**Background**

We sell building kits through toy retail chains, which reopen our prices every year. Next season's lead kit needs a figure that children build themselves and then drive: a remote-controlled tracked robot with a chainsaw for a head and another on each arm. The buyers want it to look alive on the shelf and to survive being rebuilt many times.

**Goals**

- Drive and steer from a handset or phone, at 0.3 m/s or more on a smooth floor. Turn on the spot on short carpet and clear a 6 mm rug edge.
- Run for 40 minutes on a 3.7 V rechargeable supply, charged at 5 V through USB-C.
- Head, jaw, arms and hands can be posed and stay there. A hand holds 10 g.
- The saw chains can be run round.
- Coloured light shows on the upper body.
- Apart from whatever holds the electrics, a child can take everything apart without tools and build other figures from it.

**Constraints**

- 50,000 kits a year, at no more than 16 euros each ex works.
- In its display stance the robot fits a 250 mm cube. It weighs no more than 420 g.
- It joins the common pin-and-beam system: 8 mm grid, 4.9 mm pin holes, cross axles 4.7 mm over the tips, 4.8 mm studs.
- Indoor use, age eight and up, to EN 71-1 and EN 62115. No wire or cell may be within a child's reach.
- Fingers will push the limbs with about 5 N.
- The maker is a plastics toy moulder. It has no paint line, and its few assembly hands can be spared only for what holds the electrics.

# The design

The drive sets most of the other sizes, so I start there. I budget 380 g, or 3.7 N. Straight running on a smooth floor takes little; turning on the spot is the hard case, because both tracks must scrub sideways. I put the ends of the ground run 96 mm apart and the tracks 80 mm apart between centres. If carpet drags with a coefficient of 0.6, the scrubbing moment is 0.6 x 3.7 N x 48 mm = 107 N mm. That is 1.3 N of push at each track, or about 27 N mm at a sprocket of 20.5 mm pitch radius.

Each track gets its own brushed size 130 motor, the cheapest that will do, and steering comes free from their difference in speed. Behind its current limit I take 9,600 rpm free and 2.4 N mm at stall. Two gear stages of 34:10 and 41:10 would give 14 to 1: 1.5 m/s, and less than 30 N mm at stall, which is no margin on carpet. A third stage of 40:10 makes it 56 to 1. With 75% efficiency the sprocket then has 100 N mm at stall and 38 N mm rated, and turns at 172 rpm. Ten links a turn, 12.75 mm each with the hinges' play, make 0.37 m/s without load.

**Two motors between the tracks**

The tracks are 38 mm wide, which leaves 42 mm between them. The case takes 39.8 mm, or 36.2 mm inside its walls. Two motors end to end would need 54.6 mm with their rear bosses, so each lies across the full width by itself. The left train runs straight forward to its motor; the right one climbs, and puts its motor above the left train. A thin partition separates the trains. The case reaches 13 mm below the drive axle, which leaves about 9 mm over the floor.

The gears are of module 0.5. At stall the last mesh carries 100 N mm / 10.25 mm = 9.8 N on teeth 2.8 mm wide, or, with a tooth form factor of about 0.3, 23 MPa at the root of the small pinion, which acetal stands with its yield of some 65 MPa. In every mesh nylon runs against acetal, so no gear runs on its own material. Nylon swells about 0.7% in room air, so the output gear's journal and socket are moulded that much smaller.

A 600 mAh pouch cell lies over the left motor. Forty minutes allow 0.9 A on average. Radio and lamps take about 0.06 A, which leaves 0.42 A a motor, half its limit. The board stands at the rear with the charging socket, the button and two coloured LEDs. Two leads from each motor and three from the cell end in keyed plugs.

**Tracks a child can close**

A rubber belt would be one piece and would grip better, but it has one length and is useless in other figures. I choose snap links, 25 a side. Each has a 3 mm bar and two hooks with a 2.7 mm throat, so a hook springs 0.3 mm as it closes. Whether acetal does that many times isn't shown: the strain in the hook has to be worked out. Sprocket and idler have 4.2 mm flanges that run between lugs 5.2 mm apart, which guides the track both ways without side plates. The idler overhangs its outer beam by 12 mm. With the whole robot on one nose, that is 45 N mm on a cross axle of some 7 mm³ section modulus, about 6 MPa.

**Holding a pose without motors**

Motors in neck, shoulders, elbows and wrists would break the price and put wires within reach. So the limbs are set by hand and held by friction. Neck and shoulders turn on long pins, 5.0 mm over their ribs in 4.9 mm holes. With both tolerances the squeeze is 0.085 to 0.235 mm. Slots and a window let the pin spring, so that it can still be pushed home. Elbows and wrists are 10.2 mm balls snapped into forks, with a soft TPE pad pressing on each.

The saws have 80 mm between their gears, 24 teeth on the head and 16 on the arms. A link of 6.4 mm pitch lays its bar in every second tooth gap, so one link serves all three chains. A finger runs them. The head weighs about 40 g with its centre 55 mm ahead of the neck: 22 N mm. A longer saw would still fit the cube, but it would need more than the 23 N mm that I expect from the loosest neck pin once it has relaxed.

The forearms hang beside the body. Held straight out, their saws would span about 298 mm. The torso leans 22.5 degrees forward from the base through two bent connectors.

LEDs in the torso would need wires a child could pull. Instead both sit in the case, and 3.2 mm plastic tubes bring their light up the back, round the ribs and into the neck.

**What the moulds ask**

At 50,000 kits everything we make except the board is injection moulded, and coloured in the plastic because there is no paint line. Beams, connectors and panels are ABS, for stiffness and close size. Pins, axles and links are acetal, which springs and slides. The price decides much here. One curved beam serves as track nose and as forearm, and one pin mould makes three colours. Track and chain links come eight at a shot, common pins sixteen.

In beams of full thickness the pin holes have draft except over their middle 3 mm. A cross hole is slightly oval: it grips two tips of the axle by 0.04 mm and clears the other two, so its wall springs and 10 to 20 N should move the axle. Plain axles end 0.4 mm short of the grid at each end, to leave room for the gate's mark.

**Who builds what**

The factory builds only the power unit. Gear pins, cell, left train, motors, board, partition and right train are laid into the left shell. Spigots register the right shell before any pin meets its hole, and four screws close it. The same screws open it to change a cell.

The child pins on the track frames, fits sprockets and rollers, closes the tracks, and adds hips, torso, head and arms. The light tubes go in last.

**Check against the brief**

- Handset or phone: the board carries the radio and the motors' bridge; the handset is not designed here, and it or a phone app must be before release. To be tested.
- Speed: 0.37 m/s free; I expect about 0.35 m/s on a smooth floor. To be tested.
- Carpet turn: 27 N mm needed against 38 rated, by calculation. To be tested, since the drag is my assumption.
- Rug edge: 9 mm of room under the case, so 6 mm clears. Whether hard acetal treads pull the robot over is to be tested.
- Supply and charging: a 3.7 V cell, with a USB-C charger on the board. Charging and the 40 minutes are to be tested.
- Poses and 10 g: the weak spot. A stretched arm with 10 g in the hand needs about 22 N mm at the shoulder, and the head needs the same at the neck. I estimate 50 N mm from a new pin, but only 23 from the loosest fit once the acetal has relaxed, too thin a margin for an estimate. To be tested, with aged pins; if they slip, the pivots' tolerances must be narrowed. The jaw is far lighter and turns on a like pin. What the balls of elbows and wrists hold is still to be calculated.
- Saw chains run round: by finger only; how freely is to be tested.
- Light on the upper body: the tubes reach the neck; their brightness is to be tested.
- Rebuilding without tools: everything outside the case pushes or snaps together. The long pins are the hard ones: I estimate 20 to 35 N to push one home, and 50 N in the tightest pivot. Whether an eight-year-old manages that is to be tested. So is the wear of pins, cross holes and track hooks over many rebuilds, for which I have no figure.
- Size: about 225 mm wide, 208 long and 210 high with the handle upright, inside the 250 mm cube. Met.
- Mass: 380 g estimated against 420. To be weighed.
- Grid, holes, axles and studs: drawn at 8, 4.9, 4.7 and 4.8 mm, as the brief asks. Met.
- 5 N pushes: missed at the ends of travel. Elsewhere the joints slip, except under a sideways push on the head; its load on the neck's two axles must be calculated, then tested. At the elbow's stop 5 N on the saw's tip bends the ball's 4 mm neck with 5 x 95 = 475 N mm, about 76 MPa. That is more than the 40 MPa or so that ABS stands, unless the ball snaps out first. A thicker neck would only pass the break on: the upper arm's cross axle, also of ABS, lies about 110 mm from the saw's tip, and 5 x 110 = 550 N mm / 7 mm³ = 79 MPa. The elbow's fork must therefore let the ball go at 2 N on the saw's tip, which keeps neck and axle near 30 MPa; the child snaps the arm back in. The wrist's neck sees about 23 MPa from a push on the hand. With the head at its lower stop and the base held, 5 N on its saw's tip puts about 280 N mm on each of the saw's side bars and 400 N mm on each bent connector. In their acetal axles that is about 40 and 57 MPa, the latter close to yield. The stress in the connectors' windowed sockets must be found before release, and both are to be tested.
- EN 71-1 and EN 62115: to be tested. Wires and cell are behind screws.
- No painting: met, as all colour is in the plastic. Factory labour only on the power unit: met, once the moulder agrees the gates' places. On flush faces the gates of six saw gears and two hub discs in each kit would have to be trimmed by hand; they break off in dimples 0.4 mm deep instead, the room that the axles' gates have. On the hub discs a bush covers the dimple, except where it opens through the hub's side: a notch 0.4 mm high may show there. The output gears, which belong to the unit, are conditioned in moist air before they are fitted.
- 16 euros: not costed, which must be done before release. The small brushed motors, unpowered limbs and saws, and shared moulds serve it.

**To do next**

The model that follows doesn't have the looser fork yet. Both points touch moulds, so both hold up its release.

1. Draw the looser elbow fork, and push moulded samples at each of its stops: the ball must let go by 2 N, yet hold its pose with 10 g in the hand.
2. Agree the places of the gates on the saw gears and hub discs with the moulder.

design.py (build123d, millimetres) builds the pieces and their assembly, and ends with product, the parts list, where each made piece names the folder of its shop programs. Its other words: bodies: what moves as one, the first standing still; joins: how the copies of a body hold; joints: a tree, each at 0 in the pose drawn; stops: copies that meet at the end of a range; couples: gears, screws, belts and cables; followers: pushed along until they touch; rolls: how it runs on the floor; cables: drawn only; order: each copy with the way it comes from, and how far; show: about six seconds of the product at work; along: threaded on before the wire is fixed; yearly: how many are made in a year; spec: the ratings, loads, sizes and flows of such a product; drives: what moves each axis; tools: tool points with their payload; tolerances: datums, sizes and fits that matter, by piece. Part 1 of 3:

FILE: design.py
"""Tracked chainsaw robot from a pin-and-beam building kit, with a two-motor power unit."""
from functools import cache
from math import acos, asin, atan2, cos, degrees, dist, hypot, pi, radians, sin, sqrt, tan

from build123d import *


# The building system: holes, pins, cross axles, studs and balls to the sizes of the common 8 mm pin-and-beam standard
M = 8  # one module of the grid
BEAM_W, BEAM_T = 7.4, 7.8
BLOCK = 7.6  # square section of the cross blocks
LEG_D, LEG_L = 7.2, 11.9  # a connector's round leg, from the middle of its barrel
HOLE, RECESS = 4.9, 6.1
PLAY, GRIP = 0.2, 0.04  # of what turns and of what is pushed together; for the cross grips, the moulds are matched to 0.01 a piece
RIB_BAND, PIVOT_BAND = [0, 0.075], [-0.06, 0.015]  # tolerances over the ribs of pins and studs, and of the pivot holes of neck and shoulders
LAND, STRAIGHT = 6.2, 3  # length of a pin hole between its two recesses, and of its middle that has no draft
AXLE_D, AXLE_ARM = HOLE - PLAY, 1.8  # an axle turns in a pin hole and grips a cross hole by two of its tips
GATE_ROOM = 0.4  # an axle ends this far short of the grid, and a pin's collar has a flat this deep, so that the gate's vestige touches nothing
GATE_DIMPLE = 1.8  # across the dimple, as deep as GATE_ROOM, that takes the gate of a saw gear or hub disc
CROSS_D, CROSS_FREE, CROSS_ARM = AXLE_D - GRIP, AXLE_D + GRIP, 1.84  # a cross hole is oval, so that its wall springs: 10 to 20 N push an axle in
PIN_D, PIN_BORE, PIN_COLLAR = HOLE - PLAY, 3, 5.9
PIN_LIP, LIP_ARC = 5.2, 50  # a bead on the crown of each prong, with a ramp on both sides: it goes in with 8 N and lets go with 12 N
PIN_RIB, RIB_ARC = HOLE + 2 * GRIP, 90  # over a friction pin's ribs
LONG_RIB = 5  # and over the long pin's, which hold the head and the arms up even when the acetal has relaxed
PIN_SLOT, PRONG, SHORT_PRONG = 1.2, 6, 5  # a slot's width, and its depth in the usual pin and in the short one
END_RIB, MIDDLE_RIB, SHORT_RIBS = (2.9, 5.8), (2.7, 5.3), [(3.9, 5.8), (1.4, 2.2)]  # from the collar; beside their slots the long pin's hold 30 and 50 N mm
STUD_D, STUD_H, STUD_BORE = 4.8, 1.8, 2.7
BALL_D, BALL_SEAT = 10.2, 10.14
BALL_NECK, NECK_FREE, NECK_ROOT = 4, 7.2, 5.6  # a ball's neck is slim as far as the fork reaches, and wider from there to the beam
FORK_EYE, BALL_ENTRY = 4.8, 9.6  # the ball snaps in along two grooves, and a pad presses it into the rims of two eyes
FORK_GAP, FORK_ROOT = sqrt(BALL_SEAT ** 2 - FORK_EYE ** 2), 5.4
PAD_SEAT = 2.4
LEAD_IN = 0.3
DRAFT = 0.6
SLOPE = tan(radians(DRAFT))
WALL = 1.3  # panels

# Track
TRACK_PITCH, TRACK_W, TRACK_LINKS = 12.7, 38, 25  # with the hinges' play the loop has 3 mm of slack
TRACK_BAR = 3
TRACK_EYE = TRACK_BAR + PLAY
TRACK_LUG = 2.5  # radius round the hinge
LUG_X, HOOK_X, HINGE_HALF = 2.6, 3.9, 5.5  # from a link's middle: the inner faces of lugs and hooks, and the hooks' outer faces
HOOK_THROAT, HOOK_TURN = 2.7, 20  # a hook's mouth is turned toward its own link, which lengthens the jaw that springs
PLATE_LOW, PLATE_TOP, TREAD = 2.6, 3.6, 4.4  # heights over the hinge line
NOTCHES = 10
SPROCKET_R = TRACK_PITCH / 2 / sin(pi / NOTCHES)
FLANGE_D, FLANGE_W = 43.8, 4.2  # the teeth reach almost to the plates
DRUM_D, DRUM_W, DISC_D = 34, 15.8, 25
IDLER_NOTCHES, IDLER_D, IDLER_WEB = 7, 31, 2
IDLER_R = TRACK_PITCH / 2 / sin(pi / IDLER_NOTCHES)
GROUND_LINKS, SLOPE_LINKS, TRACK_SLOPE = 7, 6, 29  # between the sprocket and the idler, and from the idler up to the top roller at this angle
ROLLER_D, ROLLER_L = 17, 2.5 * M

# Saws
CHAIN_PITCH, CHAIN_W, CHAIN_H = 6.4, 7.8, 4
CHAIN_BAR = 1.5
CHAIN_EYE, CHAIN_RAMP = CHAIN_BAR + PLAY, 0.45
SAW_GEAR_W = 3.7
HEAD_TEETH, ARM_TEETH = 24, 16
SAW_SPAN = 10 * M  # between a saw's two gears
TILE_L, TILE_T = 6 * M - PLAY, 2.4

# Power unit, in y and z from the drive axle
UNIT_HALF, UNIT_WALL = 19.9, 1.8
UNIT_FRONT, UNIT_REAR, UNIT_LOW, UNIT_TOP = -64, 24, -13, 33
FRONT_WALL, FRONT_LEAN = 2.4, 3  # the left shell's front wall runs on across the right shell, and thins by this angle
CHIN_Y, CHIN_Z = -44, -5  # from CHIN_Y forward the floor rises to CHIN_Z
RAIL_Z = UNIT_TOP + M / 2
RAIL_HOLES = [(-k * M, RAIL_Z) for k in range(5)]
ROOF_STUDS = [(UNIT_FRONT + k * M, x) for k in (1, 2, 3) for x in (M / 2, 1.5 * M)]  # y and x
FRAME_HOLES = [(-7 * M, 0), (-6 * M, 0)]
POST_HOLES = [(-7 * M, M), (-7 * M, 2 * M)]
CASE_SCREWS = [(-47.5, -6.8), (-46.5, 15), (7, 28.4), (11.3, -8.9)]
MODULE, SHIFT, PINION = 0.5, 0.3, 10
FIRST_TEETH, SECOND_TEETH, OUTPUT_TEETH = 34, 40, 41
RATIO = FIRST_TEETH * SECOND_TEETH * OUTPUT_TEETH / PINION ** 3  # 56 to 1: 172 rpm and 0.37 m/s without load, 0.1 N m when stalled
TRAIN_TURN = 65  # the right train climbs at this angle to its motor, which lies above the left train
GEAR_PIN, GEAR_BORE, GEAR_LAND = 2, 2.06, 8.8  # a gear's bore is straight from GEAR_LAND outward, under all its teeth
PIN_SEAT = {1: GEAR_PIN - 0.03, -1: GEAR_PIN + 0.08}  # the pins are pressed into the left shell, and slip into the right
JOURNAL_D, JOURNAL_BORE = 7.15, 7.3  # the nylon journal as moulded; in room air it is 7.2
NYLON_SWELL = 0.007  # in room air; the output gears are conditioned before they are fitted
TIP_ROOM = 0.3  # between a second gear's teeth and the post of the other train's pin
PARTITION_T, PARTITION_LOW, HUB_X = 1.6, -10.6, 1.5  # the gears' hubs stop HUB_X from the unit's middle
SPIGOT_D, SPIGOT_L = 4.4, 5  # on the screw posts: they register the shells before any pin meets its hole
SPIGOT_PLAY, SPIGOT_FREE = 0.16, 0.5  # the last stands in a close hole, the first in a slot that points at it, the others free
HUB_PIN, SHORT_PIN, LONG_PIN, SOCKET_X = 14, 24, 36, 13.6  # the gear pins' lengths, and the floor of the output's socket
WHEEL_X, WHEEL_W, GEAR_END = 12.6, 2.8, 16  # from the unit's middle: the outer wheels' inner face, and all hubs' ends
MOTOR_D, MOTOR_FLATS, MOTOR_L, MOTOR_SHAFT, MOTOR_X = 20.1, 15.1, 25, 9.4, 9.6  # size 130
MOTOR_BOSS, MOTOR_LONG = 2.3, 38  # its rear bearing, and its shaft from end to end
CAPACITOR_D, CAPACITOR_L, CAPACITOR_WIRE = 2, 2.3, 0.4
CAPACITOR_OFF, CAPACITOR_BACK = 6.2, 1.2  # from the motor's axis, and from its end cap
MOTOR_RPM, MOTOR_RATED, MOTOR_STALL = 9600, 0.0009, 0.0024  # behind the bridge and its limit of 0.83 A; torques in N m
GEAR_YIELD = 0.75  # three greased stages
CELL_SIZE, CELL_AT = (32, 25, 8), (0, -46, 26.2)
BOARD_Y, BOARD_T, BOARD_W, BOARD_LOW, BOARD_TOP = 15, 1.6, 35.8, -10.8, 30.8
LAMP_X, LAMP_Y, LAMP_Z = 12, BOARD_Y + BOARD_T + 2, 25.4
BUTTON_Z, BUTTON_D, BUTTON_FLANGE, BUTTON_BORE, BUTTON_TRAVEL = 15, 5.8, 8, 2.8, 0.25
CHARGE_LAMP_Z, CHARGE_LAMP_D = 20.2, 1.8  # and its window
SWITCH_H, USB_Y = 7, BOARD_Y + BOARD_T + 1.6
PLUGS = {"left": (-5, -1), "right": (5, -1), "cell": (0, 7)}  # x and z of the board's sockets
SCREW_SEAT, PAD_T, MOTOR_TAB, PLUG_H = 6.8, 0.5, 6.6, 8
TUBE_D, LEAD_D = 3.2, 1

# The figure as built; the base's origin lies on the drive axle
AXLE_Y, BASE_TILT = 16, 3.3
TRACK_X = 5 * M
NOSE_Y, TOP_ROLLER_Y, HIP_Y = -13 * M, -4 * M, -2 * M
IDLER_Y = NOSE_Y + M
APRON_TOP, APRON_BOSS, APRON_FOOT = (-5 * M, RAIL_Z + 3 * M), (-68, 46.5), (-68.5, 30)
LEAN, WAIST_BEND = 22.5, 2 * M  # the bent connectors' angle, by which the torso leans forward, and their radius
BRIDGES = [(-1, 2.8, 6.3), (1, 6.3, 9.5), (-1, 9.5, LEG_L)]  # of their slanted socket: the open side, and from where to where along the leg
STRUT_L, STRUT_ANGLE, UPPER_ARM = 18, 45, 2 * M
ELBOW_BALL = (-11, -8.5)  # from the forearm's first hole, along it and outward
WRIST_BALL = 25  # from the wrist beam's first hole
ELBOW_POSE = (-19, -29, -6)
WRIST_POSE = {1: (0, 28, -22), -1: (-4, 2, -21)}  # left 1, right -1
NOD, JAW_OPEN, HANDLE_TILT = 0.5, 23, 15
CHEST_R, CHEEK_R, CHEEK_SWEEP = 20, 20, 200  # the panels' curves; a cheek is curved along the head too
CHEEK_X, CHEEK_TOP = 1.5 * M + 0.1, 21  # a cheek's rim and crown, from the head's middle
CHEEK_CROWN, BULKHEAD_Y, PANEL_DRAFT = (-40, 19), -52, 3  # y and z of its crown, and the wall behind its front lip
HOOD_BASE, HOOD_ROOT, HOOD_LUG, HOOD_EAR = M / 2 + 0.1, (2 * M, M), (3 * M, 0), (32.3, 6.2)  # the shoulder fairing's rim, and x and z of its barrels
HOOD = [(19.9, -10, 12.6, 12.2), (24, -9, 12.6, 11.2), (28, -7.7, 12.4, 9.8), (32, -6.2, 10.5, 7.7), (36, -4.4, 5, 5)]  # x, front, rear and top
EAR_D, EAR_Y = 6.2, (0, 6.5)
LUG_CORE_D, LUG_CORE_Z = 4.2, 6.5  # the coring over the shoulder fairing's lug
KEEL_TOP, KEEL_KNEE, KEEL_LOW = 3.9, -17, -35  # the breast's cap ends, and its slope begins, at the knee
UPRIGHT_L, UPRIGHT_BORE = 27.3, 3.2  # a neck upright, from its top hole to the end of its ribbed leg
TEETH_Y = (-6 * M, -5 * M)
HANDLE_BEND, FINGER, PALM_X = 7, 3.4, 6.9
FIST_HALF, KNUCKLE = 2 * FINGER + 0.1, 0.6  # the two middle fingers stand out by KNUCKLE
PALM = [(3.5, -3.6, 3.6), (7.5, -5.8, 6.5), (11.5, -6.6, 8.2), (15.5, -5.6, 8.6)]  # from the ball: the underside and the back of the hand, at its middle

# What the hand-set joints can do, from the pose as built, until one piece meets another
NECK_RANGE, JAW_RANGE, HANDLE_RANGE = [-132, 34.5], [-36, 55.5], [-118.5, 47.5]
SHOULDER_RANGE, ELBOW_OUT = [-10, 80], 90
ELBOW_RANGE = {"tilt": [-10, 49], "lean": [-180, 180], "turn": [-18, ELBOW_OUT]}
WRIST_RANGE = {1: {"tilt": [-14, 25], "lean": [-45, 51], "turn": [-71, 143]}, -1: {"tilt": [-35, 23], "lean": [-60, 33], "turn": [-108, 117]}}


# ---- Features that the pieces share

CUT, KEEP = Mode.SUBTRACT, Mode.INTERSECT
FROM_BASE = (Align.CENTER, Align.CENTER, Align.MIN)
ALONG_X, ALONG_Y = Rot(0, 90, 0), Rot(-90, 0, 0)  # turn a piece's z that way
AGAINST_X, AGAINST_Y = Rot(0, -90, 0), Rot(90, 0, 0)


def polar(r, angle, about=(0, 0)):
    return about[0] + r * cos(radians(angle)), about[1] + r * sin(radians(angle))


def toward(a, b):
    return degrees(atan2(b[1] - a[1], b[0] - a[0]))


def outline(*corners, mode=Mode.ADD):
    """A polygon in the open sketch, its corners given either way round."""
    area = sum(a[0] * b[1] - b[0] * a[1] for a, b in zip(corners, corners[1:] + corners[:1]))
    return Polygon(*(corners if area > 0 else corners[::-1]), align=None, mode=mode)


def span(x0, x1, y0, y1, mode=Mode.ADD):
    """A rectangle in the open sketch, by its sides."""
    return outline((x0, y0), (x1, y0), (x1, y1), (x0, y1), mode=mode)


def strip(a, b, width, mode=Mode.ADD):
    """A round-ended strip in the open sketch, between two centres."""
    return SlotCenterPoint(((a[0] + b[0]) / 2, (a[1] + b[1]) / 2), b, width, mode=mode)


def drafted(amount, sketch=None, both=False, taper=DRAFT, mode=Mode.ADD):
    """Extrudes a sketch along z in the open part, its walls leaning in by taper."""
    solids = []
    for prism in extrude(sketch, amount, dir=(0, 0, 1), mode=Mode.PRIVATE).solids():
        faces = prism.faces().sort_by(Axis.Z)
        root = Plane(faces[0 if amount > 0 else -1].center(), z_dir=(0, 0, amount))
        half = prism.draft(faces[1:-1], root, taper)
        solids += [half, half.mirror(root)] if both else [half]
    add(solids, mode=mode)


@cache
def cross(d, arm):
    with BuildSketch() as section:
        Rectangle(d + 1, arm)
        Rectangle(arm, d + 1)
        Circle(d / 2, mode=KEEP)
    return section.sketch


@cache
def cross_socket(grip_d=CROSS_D):
    """The section of a cross hole: it grips the axle along y, and is clear of it along x."""
    with BuildSketch() as section:
        Rectangle(M, CROSS_ARM)
        Circle(CROSS_FREE / 2, mode=KEEP)
        add(cross(grip_d, CROSS_ARM))
    return section.sketch


@cache
def pin_hole(length=M, land=LAND):
    """A pin hole along z, with a recess for a collar or lip at each mouth."""
    with BuildPart() as hole:
        with BuildSketch(Plane.XZ):
            outline((0, 0), (HOLE / 2, 0), (HOLE / 2, min(STRAIGHT, land - 1) / 2), (HOLE / 2 + SLOPE * land / 2, land / 2), (RECESS / 2 - 0.02, land / 2),
                    (RECESS / 2, length / 2), (0, length / 2))
            mirror(about=Plane.XZ)
        revolve(axis=Axis.Z)
    return hole.part


@cache
def cross_hole(length=M, taper=-DRAFT):
    """A cross hole along z, tightest at its middle."""
    with BuildPart() as hole:
        drafted(length / 2, cross_socket(), both=True, taper=taper)
    return hole.part


def barrel(length=BEAM_T, taper=DRAFT):
    """Adds a round boss along z to the open part, drafted from its middle."""
    with BuildSketch(Plane.XY.rotated((0, 0, 270))) as section:
        Circle(BEAM_W / 2)
    drafted(length / 2, section.sketch, both=True, taper=taper)


def gate_dimple(*at):
    """Sinks a dimple for the gate into the open part, from a point on a face toward +z."""
    with Locations(at):
        Cylinder(GATE_DIMPLE / 2, 2 * GATE_ROOM, mode=CUT)


def cut(tool, *places):
    """Takes a hole or pocket out of the open part at each place."""
    if places:
        add([place * tool for place in places], mode=CUT)


@cache
def web_pocket():
    """The coring between two holes of a beam, down to the web in its middle."""
    with BuildPart() as pocket:
        with BuildSketch(Plane.XY.offset(M / 2)):
            outline((-1.1, 2.6), (-1.1, 2.4), (-0.5, 1.7), (0.5, 1.7), (1.1, 2.4), (1.1, 2.6))
            mirror(about=Plane.XZ)
        drafted(-2.9, taper=1)
    return pocket.part


def core_between(*holes):
    """Cores the open beam from both faces between all neighbouring holes."""
    pairs = [(a, b) for a in holes for b in holes if a < b and abs(dist(a, b) - M) < 0.01]
    cut(web_pocket(), *[Pos((a[0] + b[0]) / 2, (a[1] + b[1]) / 2) * Rot(face, 0, 90 * (a[0] == b[0])) for a, b in pairs for face in (0, 180)])


# ---- Beams: holes along z, the first at the origin, the others along x

def beam(count, layer=M):
    holes = [(k * M, 0) for k in range(count)]
    with BuildPart() as piece:
        with BuildSketch():
            strip(holes[0], holes[-1], BEAM_W)
        drafted((BEAM_T + layer - M) / 2, both=True)
        cut(pin_hole(layer, LAND + layer - M), *[Pos(*at) for at in holes])
        if layer == M:
            core_between(*holes)
    return piece.part


def make_beam_2():
    return beam(2)


def make_beam_3():
    return beam(3)


def make_beam_5():
    return beam(5)


def make_beam_7():
    return beam(7)


def make_beam_8():
    return beam(8)


def make_beam_9():
    return beam(9)


def make_beam_11():
    return beam(11)


def make_thin_beam_2():
    return beam(2, M / 2)


def make_thin_beam_5():
    return beam(5, M / 2)


def make_axle_beam():
    """Two cross holes side by side."""
    with BuildPart() as piece:
        with BuildSketch():
            with Locations((M / 2, 0)):
                SlotCenterToCenter(M, BEAM_W)
        drafted(BEAM_T / 2, both=True)
        cut(cross_hole(), Pos(), Pos(M, 0))
        core_between((0, 0), (M, 0))
    return piece.part


def bent_beam(holes, *bends):
    """A beam that is bent at the holes with these numbers."""
    corners = [holes[k] for k in (0, *bends, -1)]
    with BuildPart() as piece:
        with BuildSketch():
            for a, b in zip(corners, corners[1:]):
                strip(a, b, BEAM_W)
        drafted(BEAM_T / 2, both=True)
        cut(pin_hole(), *[Pos(*at) for at in holes])
        core_between(*holes)
    return piece.part


def make_neck_frame():
    """Along from the neck's pivot, up, and one hole back."""
    return bent_beam([(0, 0), (M, 0), *[(2 * M, k * M) for k in range(5)], (M, 4 * M)], 2, 6)


def make_curved_beam():
    """Five holes in a row, one beside the first, and a curved back from there to the tip."""
    row, r = [(k * M, 0) for k in range(5)], BEAM_W / 2
    back, mean = 57, degrees(atan2(4, 1))
    sweep_angle = 90 - degrees(acos(hypot(4 * M, M) / 2 / (back - r)))
    crown, tip = polar(r, mean + sweep_angle, (0, M)), polar(r, mean - sweep_angle, row[-1])
    with BuildPart() as piece:
        with BuildSketch():
            with BuildLine():
                RadiusArc(crown, tip, back)
                RadiusArc(tip, (4 * M, -r), r)
                Line((4 * M, -r), (0, -r))
                RadiusArc((0, -r), (-r, 0), r)
                Line((-r, 0), (-r, M))
                RadiusArc((-r, M), crown, r)
            make_face()
        drafted(BEAM_T / 2, both=True)
        for side in (1, -1):
            with BuildSketch(Plane.XY.offset(side * M / 2)):
                with BuildLine():
                    Polyline((4.1, 10.4), (4.1, 4), (25.5, 4), (25.5, 5.7))
                    RadiusArc((4.1, 10.4), (25.5, 5.7), back - WALL)
                make_face()
            drafted(-side * 2.9, taper=1, mode=CUT)
        with Locations((M + 1, 6.8)):
            Box(4, 3, 2.8)  # a raised pad on each face of the web
        cut(cross_hole(), Pos(*row[0]))
        cut(pin_hole(), Pos(0, M), *[Pos(*at) for at in row[1:]])
        core_between((0, M), *row)
    return piece.part


# ---- Pins, axles and bushes: along z, about their middle

def pin_shank(modules, *ribs, rib_d=PIN_RIB):
    """A hollow shank from z = 0 up, with half a collar at its root and two beads at its end; each pair of ribs runs from one height to another."""
    end, r = modules * M - 0.1, PIN_D / 2
    with BuildPart() as shank:
        with BuildSketch(Plane.XZ):
            outline((PIN_BORE / 2, 0), (PIN_COLLAR / 2, 0), (PIN_COLLAR / 2, 0.8), (r, 0.8), (r, end), (PIN_BORE / 2, end))
        revolve(axis=Axis.Z)
        with BuildSketch(*[Plane.XZ.rotated((0, 0, turn - LIP_ARC / 2)) for turn in (0, 180)]):
            outline((r - 0.05, end - 1), (PIN_LIP / 2, end - 0.65), (PIN_LIP / 2, end - 0.55), (r - 0.05, end))
        revolve(axis=Axis.Z, revolution_arc=LIP_ARC)
        for low, high in ribs:
            with BuildSketch(*[Plane.XZ.rotated((0, 0, turn - RIB_ARC / 2)) for turn in (0, 180)]):
                outline((r - 0.05, low - 0.6), (rib_d / 2, low), (rib_d / 2, high), (r - 0.05, high + 0.6))
            revolve(axis=Axis.Z, revolution_arc=RIB_ARC)
    return shank.part


def slots(*ends):
    """Slots the open pin right through, each from one height to another."""
    with BuildSketch(Plane.XZ, mode=Mode.PRIVATE) as gaps:
        for a, b in ends:
            with Locations((0, (a + b) / 2)):
                SlotOverall(abs(b - a), PIN_SLOT, rotation=90)
    extrude(gaps.sketch, M / 2, both=True, mode=CUT)


def pin(modules, prong, near_rib, *far_ribs, rib_d=PIN_RIB):
    """A friction pin; its collar lies one module from the near end, toward -z."""
    end = modules * M / 2 - 0.1
    with BuildPart() as piece:
        with Locations((0, 0, M - modules * M / 2)):
            add(pin_shank(modules - 1, *far_ribs, rib_d=rib_d))
            add(pin_shank(1, near_rib, rib_d=rib_d), rotation=(180, 0, 0))
        slots((end - prong, end + 1), (prong - end, -end - 1))
        with Locations((PIN_COLLAR / 2, 0, M - modules * M / 2)):
            Box(2 * GATE_ROOM, M, 2, mode=CUT)
    return piece.part


def make_short_pin():
    """The short end's slot runs on through the collar, so that its prongs are long enough to spring."""
    return pin(1.5, SHORT_PRONG, *SHORT_RIBS)


def make_pin():
    return pin(2, PRONG, END_RIB, END_RIB)


def make_long_pin():
    """A window lets its middle spring too."""
    with BuildPart() as piece:
        add(pin(3, PRONG, END_RIB, MIDDLE_RIB, [M + z for z in END_RIB], rib_d=LONG_RIB))
        slots((-PRONG / 2, PRONG / 2))
    return piece.part


def axle(modules):
    end = modules * M / 2 - GATE_ROOM
    with BuildPart() as piece:
        Cylinder(AXLE_D / 2, 2 * end, rotation=(0, 0, 45))
        chamfer(piece.edges().filter_by(GeomType.CIRCLE), 2 * LEAD_IN)
        extrude(cross(M, AXLE_ARM), end + 1, both=True, mode=KEEP)
    return piece.part


def make_axle_2():
    return axle(2)


def make_axle_3():
    return axle(3)


def make_axle_5():
    return axle(5)


def make_axle_6():
    return axle(6)


def make_axle_7():
    return axle(7)


def make_short_stop_axle():
    """An axle of four modules, with a flat head at -z that sinks into a hole's recess."""
    with BuildPart() as piece:
        with Locations((0, 0, 0.1 - GATE_ROOM)):
            add(axle(4))
        with Locations((0, 0, 0.1 - 2 * M)):
            Cylinder(PIN_COLLAR / 2, 0.75, align=FROM_BASE)
    return piece.part


def axle_pin(*ribs):
    """A pin toward +z and a cross axle toward -z."""
    with BuildPart() as piece:
        add(axle(2))
        split(bisect_by=Plane.XY, keep=Keep.BOTTOM)
        add(pin_shank(1, *ribs))
        Cylinder(PIN_D / 2, 1, align=FROM_BASE)
        slots((M - 0.1 - PRONG, M + 1))
    return piece.part


def make_axle_pin():
    return axle_pin(END_RIB)


def make_smooth_axle_pin():
    return axle_pin()


def bush(length, taper=-DRAFT):
    with BuildPart() as piece:
        with BuildSketch(Plane.XZ):
            outline((0, 0), (3.3, 0), (3.35, length / 2 - 1.4), (BEAM_W / 2, length / 2 - 1), (BEAM_W / 2, length / 2), (0, length / 2))
            mirror(about=Plane.XZ)
        revolve(axis=Axis.Z)
        cut(cross_hole(M, taper), Pos())
    return piece.part


def make_bush():
    return bush(BEAM_T)


def make_half_bush():
    """Short as it is, it grips over its whole length."""
    return bush(BEAM_T - M / 2, taper=0)


def sleeve(modules):
    with BuildPart() as piece:
        barrel(BEAM_T + (modules - 1) * M)
        cut(pin_hole(modules * M, LAND + (modules - 1) * M), Pos())
    return piece.part


def make_spacer():
    return sleeve(0.5)


def make_sleeve():
    return sleeve(1)


def make_long_sleeve():
    return sleeve(2)


# ---- Connectors: a barrel along z at the origin, round legs with cross sockets in the xy plane

def leg(angle):
    """Adds a round leg with two grip flats to the open part."""
    with Locations(Rot(0, 0, angle) * ALONG_X):
        Cylinder(LEG_D / 2, LEG_L, align=FROM_BASE)
    with Locations(*[Rot(0, 0, angle) * Pos(LEG_L, 0, side * (LEG_D / 2 + 0.2)) for side in (1, -1)]):
        Box(14, M, 1, mode=CUT)


def connector(legs, hole, taper=DRAFT):
    with BuildPart() as piece:
        barrel(taper=taper)
        for angle in legs:
            leg(angle)
        cut(hole, Pos())
        cut(cross_hole(M + 0.2, 0), *[Rot(0, 0, angle) * Pos(M, 0) * ALONG_X for angle in legs])
    return piece.part


def make_end_connector():
    return connector([0], pin_hole())


def make_straight_connector():
    return connector([0, 180], pin_hole())


def bridge_window(side, start, end, width=CROSS_D, beyond=0):
    """A tapered window along y in the bent connector's slanted leg, from outside to the leg's middle or beyond it."""
    root = Rot(0, 0, 180 + LEAN) * Pos((start + end) / 2, 0) * ALONG_Y
    with BuildPart(mode=Mode.PRIVATE) as window:
        for out in (-beyond, M):
            flare = 2 * out * tan(radians(PANEL_DRAFT))
            with BuildSketch(Pos(0, side * out) * root):
                Rectangle(end - start + flare, width + flare)
        loft(ruled=True)
    return window.part


def make_bent_connector():
    """A smooth tube with a bend in its middle and a cross socket in each end. In the slanted one two cheeks grip the axle, and three bridges keep it from tipping."""
    bend = WAIST_BEND * tan(radians(LEAN / 2))
    with BuildPart() as piece:
        with BuildSketch(Plane.YZ.offset(bend)):
            Circle(BEAM_W / 2)
        revolve(axis=Axis((bend, -WAIST_BEND, 0), (0, 0, 1)), revolution_arc=LEAN)
        for face in piece.faces().filter_by(GeomType.PLANE):
            extrude(face, LEG_L - bend)
        cut(cross_hole(M + 0.2, 0), Pos(M, 0) * ALONG_X, Rot(0, 0, 180 + LEAN) * Pos(M, 0) * ALONG_X * Rot(0, 0, 90))
        with Locations(Pos(M / 2, 0) * AGAINST_X):  # the bend is cored from the straight socket's floor
            Cone(1.25, 1.2, 5.4, align=FROM_BASE, mode=CUT)
        add([bridge_window(*bridge) for bridge in BRIDGES], mode=CUT)  # the mould's halves form each bridge through a window opposite it
    return piece.part


def make_axle_connector():
    return connector([0], cross_hole())


def cross_block(holes):
    """Holes in a row along x: "+" is a cross hole along y, "|" a pin hole along y, "o" a pin hole along z."""
    last = (len(holes) - 1) * M
    with BuildPart() as piece:
        with Locations((last / 2, 0)):
            Box(last, BLOCK, BLOCK)
        for x, kind in ((0, holes[0]), (last, holes[-1])):
            with Locations(Pos(x, 0) * (ALONG_Y if kind == "+" else Rot())):
                Cylinder(BLOCK / 2, BLOCK)
        for k, kind in enumerate(holes):
            cut(cross_hole() if kind == "+" else pin_hole(), Pos(k * M, 0) * (Rot() if kind == "o" else ALONG_Y))
    return piece.part


def make_cross_block():
    return cross_block("+o")


def make_long_cross_block():
    return cross_block("+oo")


def make_cross_beam():
    return cross_block("o|o|o")


def make_neck_upright():
    """A cross hole between two pin holes, and a hollow round leg with eight ribs."""
    with BuildPart() as piece:
        with BuildSketch(Plane.YZ.offset(2 * M)):
            Circle(BEAM_W / 2)
            with PolarLocations(BEAM_W / 2 + 0.2, 4, 45):
                Circle(0.9, mode=CUT)
            with PolarLocations(BEAM_W / 2 + 0.1, 4):
                Circle(0.7, mode=CUT)
        extrude(amount=UPRIGHT_L - 2 * M)
        add(cross_block("o+o"))
        cut(pin_hole(), Pos(2 * M, 0))
        with Locations(Pos(UPRIGHT_L, 0) * AGAINST_X):
            Cone(UPRIGHT_BORE / 2, UPRIGHT_BORE / 2 - 0.1, 7, align=FROM_BASE, mode=CUT)
    return piece.part


def make_double_cross_block():
    """Two round barrels with cross holes along y, and a pin barrel along z between them."""
    with BuildPart() as piece:
        with Locations((M, 0)):
            Box(2 * M, BLOCK, 4.4)
            Cylinder(BEAM_W / 2, BLOCK)
        with Locations(ALONG_Y, Pos(2 * M, 0) * ALONG_Y):
            Cylinder(BLOCK / 2, BLOCK)
        cut(cross_hole(), ALONG_Y, Pos(2 * M, 0) * ALONG_Y)
        cut(pin_hole(), Pos(M, 0))
    return piece.part


# ---- Gears and chains

def spur(module, teeth, shift=0.0, backlash=0.1):
    """The outline of an involute spur gear, 20 degrees, with a tooth on +x."""
    pitch, pressure = module * teeth / 2, radians(20)
    base, tip, root = pitch * cos(pressure), pitch + module * (1 + shift), pitch - module * (1.25 - shift)
    start = max(base, root)

    def half(r):
        roll = acos(min(base / r, 1))
        return degrees((module * (pi / 2 + 2 * shift * tan(pressure)) - backlash) / (2 * pitch) + tan(pressure) - pressure - tan(roll) + roll)

    radii = (start, (start + tip) / 2, tip)
    with BuildLine() as tooth:
        for side in (-1, 1):
            ThreePointArc(*[polar(r, side * half(r)) for r in radii])
            if root < start:
                Line(polar(root, side * half(start)), polar(start, side * half(start)))
        Line(polar(tip, -half(tip)), polar(tip, half(tip)))
        Line(polar(root, half(start)), polar(root, 360 / teeth - half(start)))
    return Face(Wire([edge.rotate(Axis.Z, 360 * k / teeth) for k in range(teeth) for edge in tooth.edges()]))


def make_arm_gear():
    with BuildPart() as piece:
        extrude(spur(1, ARM_TEETH, backlash=0.2), SAW_GEAR_W / 2, both=True)
        with BuildSketch():
            Circle(5.4)
        drafted(BEAM_T / 2, both=True)
        for side in (1, -1):
            with BuildSketch(Plane.XY.offset(side * BEAM_T / 2)):
                Circle(4.6)
                Circle(3.2, mode=CUT)
                add(cross(12, 1.6), mode=CUT)
            extrude(amount=-side * 2.9, mode=CUT)
        gate_dimple(4, 0, BEAM_T / 2)  # on a rib of the hub
        cut(cross_hole(), Pos())
    return piece.part


def make_head_gear():
    with BuildPart() as piece:
        extrude(spur(1, HEAD_TEETH, backlash=0.2), SAW_GEAR_W / 2, both=True)
        for side in (1, -1):
            with BuildSketch(Plane.XY.offset(side * SAW_GEAR_W / 2)):
                Circle(9.8)
            extrude(amount=-side * 0.7, mode=CUT)
        gate_dimple(7.4, 0, SAW_GEAR_W / 2 - 0.7)  # on the web, clear of the bosses
        with BuildSketch():
            Circle(4.4)
            with GridLocations(M, M, 2, 2):
                Circle(3.35)
        extrude(amount=BEAM_T / 2, both=True)
        with GridLocations(M, M, 2, 2):
            Hole(HOLE / 2)
        cut(cross_hole(), Pos())
    return piece.part


def make_chain_link():
    """Its bar lies along x at the origin; one pitch along y two cheeks spring over the ends of the next bar."""
    gap, inner, outer, edge, r = 2, 2.85, 3.05, CHAIN_W / 2, CHAIN_H / 2
    with BuildPart() as piece:
        with BuildSketch():
            outline((gap, -r), (inner, -r), (inner, r + 0.2), (edge, r + 0.2), (edge, CHAIN_PITCH + r), (outer, CHAIN_PITCH + r),
                    (outer, CHAIN_PITCH - r - 0.2), (gap, CHAIN_PITCH - r - 0.2))
            mirror(about=Plane.YZ)
        extrude(amount=CHAIN_H, both=True)
        with BuildSketch(Plane.YZ):
            with Locations((CHAIN_PITCH / 2, 0)):
                SlotOverall(CHAIN_PITCH + CHAIN_H - 0.1, CHAIN_H)
            with Locations((CHAIN_PITCH, 0)):
                Circle(CHAIN_EYE / 2, mode=CUT)
        extrude(amount=CHAIN_W, both=True, mode=KEEP)
        with BuildSketch(Plane.XZ.offset(-CHAIN_PITCH)):  # ramps take the bar's bevelled ends and lead them to the eyes
            outline((outer, CHAIN_EYE / 2 + 0.15), (outer + CHAIN_RAMP, r), (outer, r))
            mirror(about=Plane.YZ)
            mirror(about=Plane.XZ)
        extrude(amount=CHAIN_EYE / 2, both=True, mode=CUT)
        with BuildSketch():
            outline((0, 0), (0, CHAIN_BAR / 2), (outer + 0.3, CHAIN_BAR / 2), (outer + 0.55, CHAIN_BAR / 2 - LEAD_IN), (outer + 0.55, 0))
            mirror(about=Plane.YZ)
        revolve(axis=Axis.X)
    return piece.part


def make_track_link():
    """Its bar lies along x at the origin and its tread faces +z; one pitch along y two hooks snap on the next bar."""
    edge, middle, notch = TRACK_W / 2, TRACK_PITCH / 2, HINGE_HALF + 0.3
    front, back, throat = 0.5, TRACK_PITCH - 0.5, HOOK_THROAT / 2
    with BuildPart() as piece:
        with BuildSketch(Plane.XY.offset(PLATE_LOW)):
            span(-edge, edge, front, back)
            span(-notch, notch, 0, 2.9, mode=CUT)
            span(0.3 - notch, notch - 0.3, middle, TRACK_PITCH + 2.3)  # the tongue covers the hinge
        extrude(amount=PLATE_TOP - PLATE_LOW)
        with BuildSketch(Plane.XY.offset(PLATE_TOP)):  # tread ribs
            span(notch, edge, front + 1.2, front + 2.1)
            span(M, edge, middle - 0.45, middle + 0.45)
            span(0, edge, back - 2.1, back - 1.2)
            span(notch - 1.2, notch - 0.3, back - 2, TRACK_PITCH + 0.4)
            span(0, notch - 0.3, TRACK_PITCH - 0.5, TRACK_PITCH + 0.4)
            with Locations((M, middle)):
                Circle(3.4)
            mirror(about=Plane.YZ)
            with Locations((0, middle)):
                Circle(2.2)
                Circle(1.3, mode=CUT)
        extrude(amount=TREAD - PLATE_TOP)
        with BuildSketch(Plane.YZ.offset(LUG_X), Plane.YZ.offset(PLAY - HOOK_X)):  # lugs that carry the bar
            Circle(2)
            outline((0.8, -1.8), (middle, 1.4), (middle, PLATE_LOW), (2.9, PLATE_LOW), (2.6, 1.9), (0, 1.9))
        extrude(amount=HOOK_X - PLAY - LUG_X)
        Cylinder(TRACK_BAR / 2, 2 * HINGE_HALF, rotation=(0, 90, 0))
        with BuildSketch(Plane.YZ.offset(HOOK_X), Plane.YZ.offset(-HINGE_HALF)):  # hooks
            with Locations((TRACK_PITCH, 0)):
                Circle(TRACK_LUG)
                outline((-2.2, -1), (-4.6, PLATE_LOW), (2.3, PLATE_LOW), (2.3, 0))
                Circle(TRACK_EYE / 2, mode=CUT)
            with Locations(Pos(TRACK_PITCH, 0) * Rot(0, 0, -HOOK_TURN)):
                outline((-throat, 0), (-throat, -1.4), (-throat - 0.6, -2.6), (throat + 0.6, -2.6), (throat, -1.4), (throat, 0), mode=CUT)
        extrude(amount=HINGE_HALF - HOOK_X)
        with Locations((-M, middle, TREAD), (M, middle, TREAD)):
            Hole(HOLE / 2)
    return piece.part


def toothed_rim(d, pitch_r, notches, bore):
    """Adds a flange with a notch for each of the track's bars to the open part."""
    half = FLANGE_W / 2
    with BuildSketch() as rim:
        Circle(d / 2)
        Circle(bore / 2, mode=CUT)
        with PolarLocations(pitch_r, notches):
            Circle(TRACK_BAR / 2 + 0.1, mode=CUT)
            outline((-0.6, -1.45), (2, -2.6), (2, 2.6), (-0.6, 1.45), mode=CUT)
    drafted(half, rim.sketch, both=True)
    with BuildSketch(Plane.XZ) as bevels:  # the teeth are tapered, to find their way between a link's lugs
        outline((pitch_r - 1, half + 0.1), (d / 2 + 0.1, half - 0.5), (d / 2 + 0.1, half + 0.1))
        mirror(about=Plane.XZ)
    revolve(bevels.sketch.faces(), Axis.Z, mode=CUT)


def make_sprocket():
    """A drum, open at both ends, with a web and a notched flange at its middle."""
    top, r = DRUM_W / 2, DRUM_D / 2
    with BuildPart() as piece:
        toothed_rim(FLANGE_D, SPROCKET_R, NOTCHES, DRUM_D - 2)
        with BuildSketch(Plane.XZ):
            outline((0, -BEAM_T / 2), (3.6, -BEAM_T / 2), (3.7, 2.3), (DISC_D / 2 + 1.6, 2.3), (DISC_D / 2 + 1.7, top - 1.5), (r - 1.6, top - 1.5),
                    (r - 1.4, -top), (r - 0.1, -top), (r, 0), (r - 0.1, top - 0.4), (r - 0.5, top), (DISC_D / 2 + 0.3, top), (DISC_D / 2 + 0.2, BEAM_T / 2), (0, BEAM_T / 2))
        revolve(axis=Axis.Z)
        cut(cross_hole(), Pos())
    return piece.part


def make_hub_disc():
    """Closes the sprocket's outer face; a shallow cup with its face toward +z."""
    r, half = DISC_D / 2, 2.4
    with BuildPart() as piece:
        with BuildSketch(Plane.XZ) as section:
            outline((0, -half), (3.6, -half), (3.7, half - WALL), (r - WALL - 0.1, half - WALL), (r - WALL, -half), (r, -half), (r - 0.1, half - 0.4),
                    (r - 0.5, half), (3.7, half), (3.6, half + 1), (0, half + 1))
            fillet(section.vertices().filter_by(lambda v: abs(v.Y - half + WALL) < 0.01), WALL / 2)
        revolve(axis=Axis.Z)
        gate_dimple(2.1, 2.1, half + 1)  # on the hub's end, where the outer bush covers all but its open side
        cut(cross_hole(), Pos())
    return piece.part


def make_idler():
    """The small sprocket in the track's nose. It runs between the links' lugs, and so guides the track both ways."""
    web_r = IDLER_R - 3.2
    with BuildPart() as piece:
        toothed_rim(IDLER_D, IDLER_R, IDLER_NOTCHES, 2 * web_r)
        Cylinder(web_r + 0.5, IDLER_WEB)
        barrel()
        cut(cross_hole(), Pos())
    return piece.part


def make_roller():
    """A spool: its rims carry the track's plates, and the hinges pass between them."""
    r, half, cheek = ROLLER_D / 2, ROLLER_L / 2 - 0.1, HINGE_HALF + 0.4
    with BuildPart() as piece:
        with BuildSketch(Plane.XZ):
            outline((0, 0), (LEG_D / 2, 0), (LEG_D / 2, cheek), (r - 1.5, cheek + 0.1), (r, cheek + 0.7), (r - 0.05, half), (r - 1.4, half),
                    (r - 1.5, cheek + 1.6), (3.9, cheek + 1.6), (3.85, half), (0, half))
            mirror(about=Plane.XZ)
        revolve(axis=Axis.Z)
        cut(pin_hole(ROLLER_L + 2, ROLLER_L), Pos())
    return piece.part


# ---- Arms

def make_strut():
    """The shoulder link: a pin barrel, a round leg, and a ribbed head with a cross hole right through it along y."""
    with BuildPart() as piece:
        barrel()
        with Locations(ALONG_X):
            Cylinder(LEG_D / 2, STRUT_L - 3, align=FROM_BASE)
        with BuildSketch():
            with Locations((STRUT_L - 0.5, 0)):
                RectangleRounded(10, BEAM_T, 1.5)
        drafted(BEAM_T / 2, both=True)
        for side in (1, -1):
            with BuildSketch(Plane.XY.offset(side * M / 2)):
                with Locations((STRUT_L - 0.5, -1.7), (STRUT_L - 0.5, 1.7)):
                    Rectangle(7, 1.9)
            drafted(-side * 0.7, taper=1, mode=CUT)
        with BuildSketch(Plane.XZ.offset(-M / 2)):  # the leg is cored from above
            strip((5.8, 0), (12, 0), 3)
        extrude(amount=5.6, taper=1, mode=CUT)
        cut(cross_hole(M + 1, 0), Pos(STRUT_L, 0) * ALONG_Y)
        cut(pin_hole(), Pos())
    return piece.part


def ball_seat(way):
    """Forks the open part round a ball at the origin, which comes in along x from that way."""
    gap = FORK_GAP / 2
    with BuildSketch(Plane.XZ, mode=Mode.PRIVATE) as fork:
        outline(*[(way * x, z) for x, z in ((-FORK_ROOT, -2.4), (-3.6, -gap), (3.2, -gap), (4.5, -5), (4.5, 5), (3.2, gap), (-3.6, gap), (-FORK_ROOT, 2.4))])
    with BuildPart(mode=Mode.PRIVATE) as room:
        extrude(fork.sketch, M, both=True)
        with BuildSketch(Plane.XZ):
            outline((0, 0), (FORK_EYE / 2, 0), (FORK_EYE / 2, gap), (FORK_EYE / 2 + 0.05, M), (0, M))
            mirror(about=Plane.XZ)
        revolve(axis=Axis.Z)
        with Locations(Rot(0, way * 90, 0)):
            Cylinder(BALL_ENTRY / 2, M, rotation=(0, 0, 90), align=FROM_BASE)
    add(room.part, mode=CUT)


def make_socket():
    """The upper arm: its fork grips a ball at the origin, and a cross axle of one module toward -x goes through the strut's head."""
    half, root = 7.8, M / 2 + 0.1 - UPPER_ARM
    with BuildPart() as piece:
        with BuildSketch() as side:
            span(root, 0, -4.4, 4.4)
            fillet(side.vertices().group_by(Axis.X)[0], 3)
            Circle(4.4)
        drafted(half, both=True)
        with Locations(Pos(root, 0) * ALONG_X):
            add(axle(2))
        ball_seat(1)
        cut(cross_hole(2 * M), Pos(-M - 0.4, 0))
        for side in (1, -1):
            with BuildSketch(Plane.XY.offset(side * M)):
                span(-M, -3.3, -0.55, 0.55)
                span(-4.5, -3.3, -2.2, 2.2)
            extrude(amount=-side * 2.2, mode=CUT)
        cut(cross_hole(2 * PAD_SEAT, 0), Pos(-FORK_ROOT, 0) * ALONG_X)  # the friction pad's seat
    return piece.part


def make_friction_pad():
    """A button of 80 Shore A in a fork's root."""
    with BuildPart() as piece:
        Cylinder(AXLE_D / 2 - 0.05, 0.8, align=FROM_BASE)
        extrude(cross(CROSS_FREE, CROSS_ARM), -1.9)
    return piece.part


def ball_beam(ball, start, second_hole):
    """A beam of two holes, the first a cross hole, with a ball on a neck; the ball's core is narrow enough for the pad to bridge it."""
    toward_beam = Pos(*ball) * Rot(0, 0, degrees(atan2(ball[1] - start[1], ball[0] - start[0]))) * AGAINST_X
    with BuildPart() as piece:
        with BuildSketch():
            strip((0, 0), (M, 0), BEAM_W)
        drafted(BEAM_T / 2, both=True)
        with BuildSketch(Plane(toward_beam).offset(NECK_FREE)):
            SlotOverall(NECK_ROOT, BALL_NECK, rotation=90)
        extrude(amount=dist(ball, start) - NECK_FREE)
        with Locations(toward_beam):
            Cylinder(BALL_NECK / 2, NECK_FREE, align=FROM_BASE)
            Sphere(BALL_D / 2)
            with Locations((0, 0, -BALL_D / 2)):
                Cone(1.2, 1.1, 6.5, align=FROM_BASE, mode=CUT)
        cut(cross_hole(), Pos())
        cut(second_hole, Pos(M, 0))
        for side in (1, -1):
            with BuildSketch(Plane.XY.offset(side * M / 2)):
                span(1, 7 if second_hole is cross_hole() else 4, -0.55, 0.55)
            drafted(-side * 2.9, taper=1, mode=CUT)
    return piece.part


def make_elbow_beam():
    return ball_beam(ELBOW_BALL, (0, 0), cross_hole())


def make_wrist_beam():
    with BuildPart() as piece:
        add(ball_beam((WRIST_BALL, 0), (M, 0), pin_hole()))
        with BuildSketch():  # a collar at the neck's root
            span(M, 1.5 * M + 1.6, -3.3, 3.3)
        drafted(3, both=True)
        cut(pin_hole(), Pos(M, 0))
        for side in (1, -1):
            with BuildSketch(Plane.XY.offset(side * M / 2)):  # the slit ends in a T
                span(3.2, 4.2, -2.2, 2.2)
            drafted(-side * 2.9, taper=1, mode=CUT)
    return piece.part


def palm_hollow():
    """The window through a fist, between the back of the hand, the palm and the grip."""
    with BuildSketch() as window:
        with BuildLine():
            RadiusArc((PALM_X, 2.8), (16.4, 5.2), 16)
            Line((16.4, 5.2), (16.4, 3.7))
            RadiusArc((16.4, 3.7), (12.8, -1.9), -3.7)
            Polyline((12.8, -1.9), (12.8, -3.5), (10.4, -3.6), (PALM_X, -2.6), (PALM_X, 2.8))
        make_face()
    return window.sketch


@cache
def finger():
    """Curled round the grip, from its knuckle to its tip."""
    with BuildPart() as piece:
        with BuildSketch() as side:
            outline((12.6, 5.4), (16.2, 8.9), (22.9, 0.2), (17.8, -6.1), (13, -6.4))
            fillet(side.vertices(), 1.5)
        extrude(amount=FINGER / 2 + 0.1, both=True)
        fillet(piece.edges().filter_by(Plane.XY), 1.2)
    return piece.part


def make_fist():
    """Its fork grips a ball at the origin; the knuckles lie toward +x, the arched back of the hand toward +y, and the grip is a slit cross hole."""
    grip = 2 * M
    with BuildPart() as fork:
        with BuildSketch():
            strip((0, 0), (M, 0), M)
        extrude(amount=FIST_HALF, both=True)
        fillet(fork.edges().filter_by(Plane.XY), 0.8)
    with BuildPart() as piece:
        for x, under, back in PALM:
            with BuildSketch(Plane.YZ.offset(x)):
                with Locations(((under + back) / 2, 0)):
                    Ellipse(1.6 * FIST_HALF, (back - under) / 2, rotation=90)
        loft()
        Box(6 * M, 6 * M, 2 * FIST_HALF, mode=KEEP)
        add(fork.part)
        with Locations(*[(*polar(KNUCKLE * (abs(k) < 1), 60), k * FINGER) for k in (-1.5, -0.5, 0.5, 1.5)]):
            add(finger())
        drafted(M, palm_hollow(), both=True, taper=-DRAFT, mode=CUT)
        ball_seat(-1)
        cut(cross_hole(M / 2, 0), Pos(FORK_ROOT + 1, 0) * ALONG_X)  # the friction pad's seat
        for side in (1, -1):
            with BuildSketch(Plane.XY.offset(side * FIST_HALF)):
                span(0.6, M, -2.05, 2.05)
            extrude(amount=-side * 1.2, mode=CUT)
        cut(cross_hole(2 * M), Pos(grip, 0))
        with BuildSketch():
            span(1.5 * M, grip, -0.7, 0.7)
        drafted(M, both=True, taper=-DRAFT, mode=CUT)
    return piece.part


# ---- Head

def make_tooth():
    """A double slope on z = 0 with its ridge along x, and a stud below."""
    half = BEAM_T / 2
    with BuildPart() as piece:
        with BuildSketch():
            Rectangle(BEAM_T, BEAM_T)
        with BuildSketch(Plane.XY.offset(0.6)):
            Rectangle(BEAM_T - 0.04, BEAM_T - 0.04)
        with BuildSketch(Plane.XY.offset(6.4)):
            Rectangle(BEAM_T - 0.2, 1)
        loft(ruled=True)
        add(stud(half), rotation=(180, 0, 0))
        Cone(STUD_BORE / 2, 0.9, 3, align=FROM_BASE, mode=CUT)
    return piece.part


def stud(length):
    """A hollow stud from z = 0 up. It grips a pin hole with two ribs, between which its wall springs."""
    r = STUD_D / 2
    with BuildPart() as peg:
        with BuildSketch(Plane.XZ):
            outline((STUD_BORE / 2, 0), (r, 0), (r - SLOPE * length, length), (STUD_BORE / 2 + SLOPE * length, length))
        revolve(axis=Axis.Z)
        with BuildSketch(*[Plane.XZ.rotated((0, 0, turn - RIB_ARC / 2)) for turn in (0, 180)]):
            outline((r - 0.1, 0), (PIN_RIB / 2, 0), (PIN_RIB / 2, length - LEAD_IN), (r - 0.1, length))
        revolve(axis=Axis.Z, revolution_arc=RIB_ARC)
    return peg.part


def pegs(depth, *places):
    """Adds hollow studs under z = 0 to the open part, each at x and y and of a length; their bores go on into the part by depth."""
    for x, y, length in places:
        add(Pos(x, y) * Rot(180, 0, 0) * stud(length))
        add(Pos(x, y) * Solid.make_cone(STUD_BORE / 2, STUD_BORE / 2 - SLOPE * depth, depth), mode=CUT)


def make_tile():
    """A smooth tile of six modules on z = 0, hollow below, with two studs; one lies under each run of the head's chain."""
    with BuildPart() as piece:
        with BuildSketch():
            Rectangle(TILE_L, BEAM_T)
        drafted(TILE_T)
        chamfer(piece.edges().group_by(Axis.Z)[-1], LEAD_IN)
        with BuildSketch():
            RectangleRounded(TILE_L - 2 * WALL, BEAM_T - 2 * WALL, WALL / 2)
            with GridLocations(2 * M, 0, 2, 1):
                Rectangle(RECESS, M, mode=CUT)
        drafted(TILE_T - WALL, taper=PANEL_DRAFT, mode=CUT)
        fillet(piece.edges().filter_by(lambda e: abs(e.center().Z - TILE_T + WALL) < 0.01), 0.5)
        pegs(TILE_T - WALL, *[(x, 0, BLOCK / 2 - 0.1) for x in (-M, M)])
    return piece.part

def make_jaw():
    """Two barrels along z for the teeth, a ribbed bar between them, and two legs toward +y."""
    with BuildPart() as piece:
        with Locations((-M, 0), (M, 0)):
            add(make_end_connector(), rotation=(0, 0, 90))
        with BuildSketch(Plane.YZ):
            Rectangle(2, 5.8)
            Rectangle(5.6, 2)
        extrude(amount=M - 2, both=True)
        cut(pin_hole(), Pos(-M, 0), Pos(M, 0))
    return piece.part


def make_handle_elbow():
    """A quarter bend about the origin, with cross sockets toward -y and -x."""
    bend, straight = HANDLE_BEND, LEG_L - HANDLE_BEND
    with BuildPart() as piece:
        with BuildSketch(Plane.XZ):
            with Locations((bend, 0)):
                Circle(BEAM_W / 2)
        revolve(axis=Axis.Z, revolution_arc=90)
        for face in piece.faces().filter_by(GeomType.PLANE):
            extrude(face, straight)
        cut(cross_hole(M + 0.2, 0), Pos(bend, -1) * ALONG_Y, Pos(-1, bend) * ALONG_X)
    return piece.part


def cheek_curve(inset):
    """The barrel on whose skin a cheek lies."""
    (y, z), reach = CHEEK_CROWN, 5 * M
    r = CHEEK_R - inset
    end = r - CHEEK_SWEEP + sqrt(CHEEK_SWEEP ** 2 - reach ** 2)
    with BuildPart() as body:
        with BuildSketch(Plane((y, z, CHEEK_TOP - CHEEK_R))):
            with BuildLine():
                ThreePointArc((-reach, end), (0, r), (reach, end))
                Polyline((reach, end), (reach, 0), (-reach, 0), (-reach, end))
            make_face()
        revolve(axis=Axis((y, z, CHEEK_TOP - CHEEK_R), (1, 0, 0)), revolution_arc=180)
    return body.part


def cheek_dome(inset):
    """The cheek as a solid; set in by a wall, it is the cheek's hollow."""
    with BuildPart() as dome:
        with BuildSketch(Plane.XY.offset(CHEEK_X)) as side:
            outline((-53, 12), (-60.5, 19), (-53, 34.6), (-27, 34.6), (-15.5, 22.5), (-19, 12))
            fillet(side.vertices().filter_by(lambda v: v.X > -30 and v.Y > 30), 16)
            fillet(side.vertices().filter_by(lambda v: 18 < v.Y < 23), 7)
            fillet(side.vertices().filter_by(lambda v: v.X > -30 and v.Y < 13), 7)
            if inset:
                offset(amount=-inset)
                span(-9 * M, BULKHEAD_Y + inset, 0, 5 * M, mode=CUT)
        drafted(M + 1, taper=PANEL_DRAFT)
        add(cheek_curve(inset), mode=KEEP)
    return dome.part


def cheek_porch(inset):
    """The open room under a cheek's front lip."""
    with BuildPart() as room:
        with Locations(Pos(BULKHEAD_Y, 0, CHEEK_X) * Rot(0, -PANEL_DRAFT, 0)):
            Box(5 * M, 12 * M, 4 * M, align=(Align.MAX, Align.CENTER, Align.CENTER))
        add(cheek_curve(inset), mode=KEEP)
    return room.part


def make_left_cheek():
    """A domed panel in the head's y and z, its face toward +z; it has a stud for a cross block, a sill with holes for two teeth, and a round ear."""
    boss = Pos(-3 * M, 2 * M, CHEEK_X)
    with BuildPart() as ear:
        for height, y, along, out in ((26, -36, 4.8, 7.2), (37.5, -36.5, 4, 5.2)):
            with BuildSketch(Plane.XZ.offset(-height)):
                with Locations((y, CHEEK_X - 0.2)):
                    Ellipse(out, along, rotation=-90)
        loft()
        split(bisect_by=Plane((0, 36.2, CHEEK_X), z_dir=(0, -1, -0.1)))
        fillet(ear.faces().sort_by(Axis.Y)[-1].edges().sort_by(SortBy.LENGTH)[-1], 0.8)
        split(bisect_by=Plane.XY.offset(CHEEK_X))
    with BuildPart() as piece:
        add([cheek_dome(0), ear.part])
        with BuildPart(mode=CUT):
            add([cheek_dome(WALL), cheek_porch(WALL)])
            with Locations(boss):
                Cone(3, 3.1, M + 1, align=FROM_BASE, mode=CUT)
        with BuildSketch(Plane.XY.offset(CHEEK_X)):  # the ear is hollow
            span(-38.5, -34.3, 30, 34.5)
        drafted(3, taper=PANEL_DRAFT, mode=CUT)
        with Locations(boss):
            add(stud(BEAM_T / 2), rotation=(180, 0, 0))
            Cone(STUD_BORE / 2, 1.25, 6.4, align=FROM_BASE, mode=CUT)
        with Locations(Pos(BULKHEAD_Y, 3 * M, CHEEK_X - 1) * ALONG_X):
            Cylinder(4.8, M / 2, mode=CUT)  # an arch over the saw's bar
        with Locations((-32.5, 18.3, CHEEK_TOP + 3.65)):
            Sphere(4.3, rotation=(90, 0, 0), mode=CUT)  # the dimple
        with Locations(*[Pos(y, 13, 2 * M - 0.2) * ALONG_Y for y in TEETH_Y]):
            Cylinder(HOLE / 2, 6, mode=CUT)
    return piece.part


def make_right_cheek():
    return mirror(make_left_cheek(), Plane.YZ)


# ---- Torso and hips

def make_left_chest_panel():
    """A tapered panel in the torso's x and z, its face toward +z, with a pin barrel at the top."""
    face, top = 1.5 * M - 0.1, -M / 2 - 0.1
    with BuildPart() as piece:
        with BuildSketch(Plane.XZ):
            with Locations((M, face - CHEST_R)):
                Circle(CHEST_R)
                Circle(CHEST_R - WALL, mode=CUT)
            span(0, 3 * M, 0, 2 * M, mode=KEEP)
        extrude(amount=6 * M)
        with BuildSketch() as plan:
            outline((6, top), (20.4, top), (15.8, -39), (8.4, -44), (4.3, -39.5), (4.3, -31), (6, -23))
            fillet(plan.vertices().filter_by(lambda v: v.Y < -M), 1)
        extrude(amount=2 * M, mode=KEEP)
        with BuildSketch(Plane.XZ.offset(-top)):
            with Locations((M, M)):
                Circle(BEAM_W / 2)
                span(-BEAM_W / 2, BEAM_W / 2, 0, 3.3)
        extrude(amount=7)
        cut(pin_hole(M - 0.1) & Pos(0, 0, 1) * Box(M, M, M + 0.2, mode=Mode.PRIVATE), Pos(M, -M, M) * ALONG_Y)
        with Locations(Pos(M, -M - 3.6, M) * ALONG_Y):
            Cylinder(2.85, 1, mode=CUT)  # room for the pin's lip
        with Locations((9.8, -16, face + 3.9), (6, -22.5, face + 3.9)):
            Sphere(4.3, rotation=(90, 0, 0), mode=CUT)  # the dimple, and a scallop in the inner edge
    return piece.part


def make_right_chest_panel():
    return mirror(make_left_chest_panel(), Plane.YZ)


def hood(wall=0):
    """The shoulder fairing's swept body; set in by a wall, it is the room inside."""
    rows = HOOD[:-1] if wall else HOOD
    with BuildPart() as body:
        for x, front, rear, top in rows:
            way = (x == rows[0][0]) - (x == rows[-1][0])  # both ends lean in
            a, b, low = front + 1.2 * wall, rear - 1.2 * wall, -0.2 * wall
            high = low + (top - HOOD_BASE - 1.1 * wall - low) * 16 / 15
            with BuildSketch(Plane((x + way * wall, 0, HOOD_BASE), (0, 1, 0), (1, 0, -2 * way * SLOPE))):
                with BuildLine():
                    Bezier((a, low), *[(a + (b - a) * share, high) for share in (0.14, 0.36, 0.82, 0.97)], (b, low))
                    Line((b, low), (a, low))
                make_face()
        loft()
    return body.part


def lying_barrel(at, d, foot, front, rear):
    """Adds a barrel along y to the open part; its flanks run on to the height of its foot."""
    r, way = d / 2, 1 if at[1] > foot else -1
    flare = r + 2 * SLOPE * abs(at[1] - foot)
    with BuildSketch(Plane.XZ.offset(-rear)) as section:
        with BuildLine(Pos(*at)):
            ThreePointArc((-r, 0), (0, way * r), (r, 0))
            Polyline((r, 0), (flare, foot - at[1]), (-flare, foot - at[1]), (-r, 0))
        make_face()
    extrude(section.sketch, rear - front, dir=(0, -1, 0))


def make_left_shoulder_fairing():
    """A swept hood in the torso's axes, open below, with a cross hole at its root, an ear near its tip and a pin lug under its rear."""
    half = BEAM_T / 2
    with BuildPart() as piece:
        add(hood())
        lying_barrel(HOOD_ROOT, BLOCK, HOOD_BASE, -half, half)
        with BuildSketch(Plane.XZ):
            (x, z), end = HOOD_ROOT, HOOD[0][0] + WALL / 2
            outline((x, HOOD_BASE), (end, HOOD_BASE), (end, z + 1), (x + 1.6, z + 3.4))
        extrude(amount=half, both=True)
        lying_barrel(HOOD_EAR, EAR_D, HOOD_BASE, *EAR_Y)
        with BuildPart(mode=CUT):
            add(hood(WALL))
            with BuildSketch(Plane.XY.offset(HOOD_BASE - 1)):  # the lug's root reaches up to the skin
                span(HOOD_ROOT[0], HOOD_LUG[0] + half, M - half - PLAY, 2 * M)
            drafted(1.5 * M, taper=1, mode=CUT)
        lying_barrel(HOOD_LUG, BEAM_W, HOOD_BASE, M - half, M + half)
        cut(cross_hole(M), Pos(HOOD_ROOT[0], 0, HOOD_ROOT[1]) * ALONG_Y)
        cut(pin_hole(), Pos(HOOD_LUG[0], M, HOOD_LUG[1]) * ALONG_Y)
        with Locations(Pos(HOOD_LUG[0], M - half + WALL, LUG_CORE_Z) * ALONG_Y):
            Cone(LUG_CORE_D / 2 - 0.1, LUG_CORE_D / 2, M, align=FROM_BASE, mode=CUT)
        with Locations((HOOD_EAR[0], sum(EAR_Y) / 2, HOOD_BASE)):  # the ear is cored from below
            Cone(1, 0.9, 3.4, align=FROM_BASE, mode=CUT)
    return piece.part


def make_right_shoulder_fairing():
    return mirror(make_left_shoulder_fairing(), Plane.YZ)


def keel_piece(side_view, *pockets):
    """A brick of one module's width on z = 0, by its outline in y and z; pockets, outlined likewise, hollow it from below."""
    with BuildPart() as piece:
        for corners, width, mode in ((side_view, BEAM_T, Mode.ADD), *[(pocket, BEAM_T - 2 * WALL, CUT) for pocket in pockets]):
            with BuildPart(mode=mode):
                with BuildSketch(Plane.YZ):
                    outline(*corners)
                extrude(amount=M, both=True)
                with BuildSketch():
                    Rectangle(width, 12 * M)
                drafted(M, mode=KEEP)
    return piece.part


def make_keel_cap():
    """The faceted top of the breast, in the torso's x and z; its long stud goes through a thin beam into the beam behind."""
    low = KEEL_KNEE + 0.1
    with BuildPart() as piece:
        add(keel_piece([(KEEL_TOP, 0), (KEEL_TOP - 0.02, 1), (0.6, 3.3), (-8.4, 4.1), (low + 0.04, 2.7), (low, 0)],
                       [(-3, 0), (-3.1, 2.3), (-4.9, 2.5), (-5, 0)], [(-11, 0), (-11.1, 2.3), (low + WALL + 0.1, 1.6), (low + WALL, 0)]))
        pegs(1.7, (0, 0, M / 2 - 0.2), (0, -M, M - 0.2))
    return piece.part
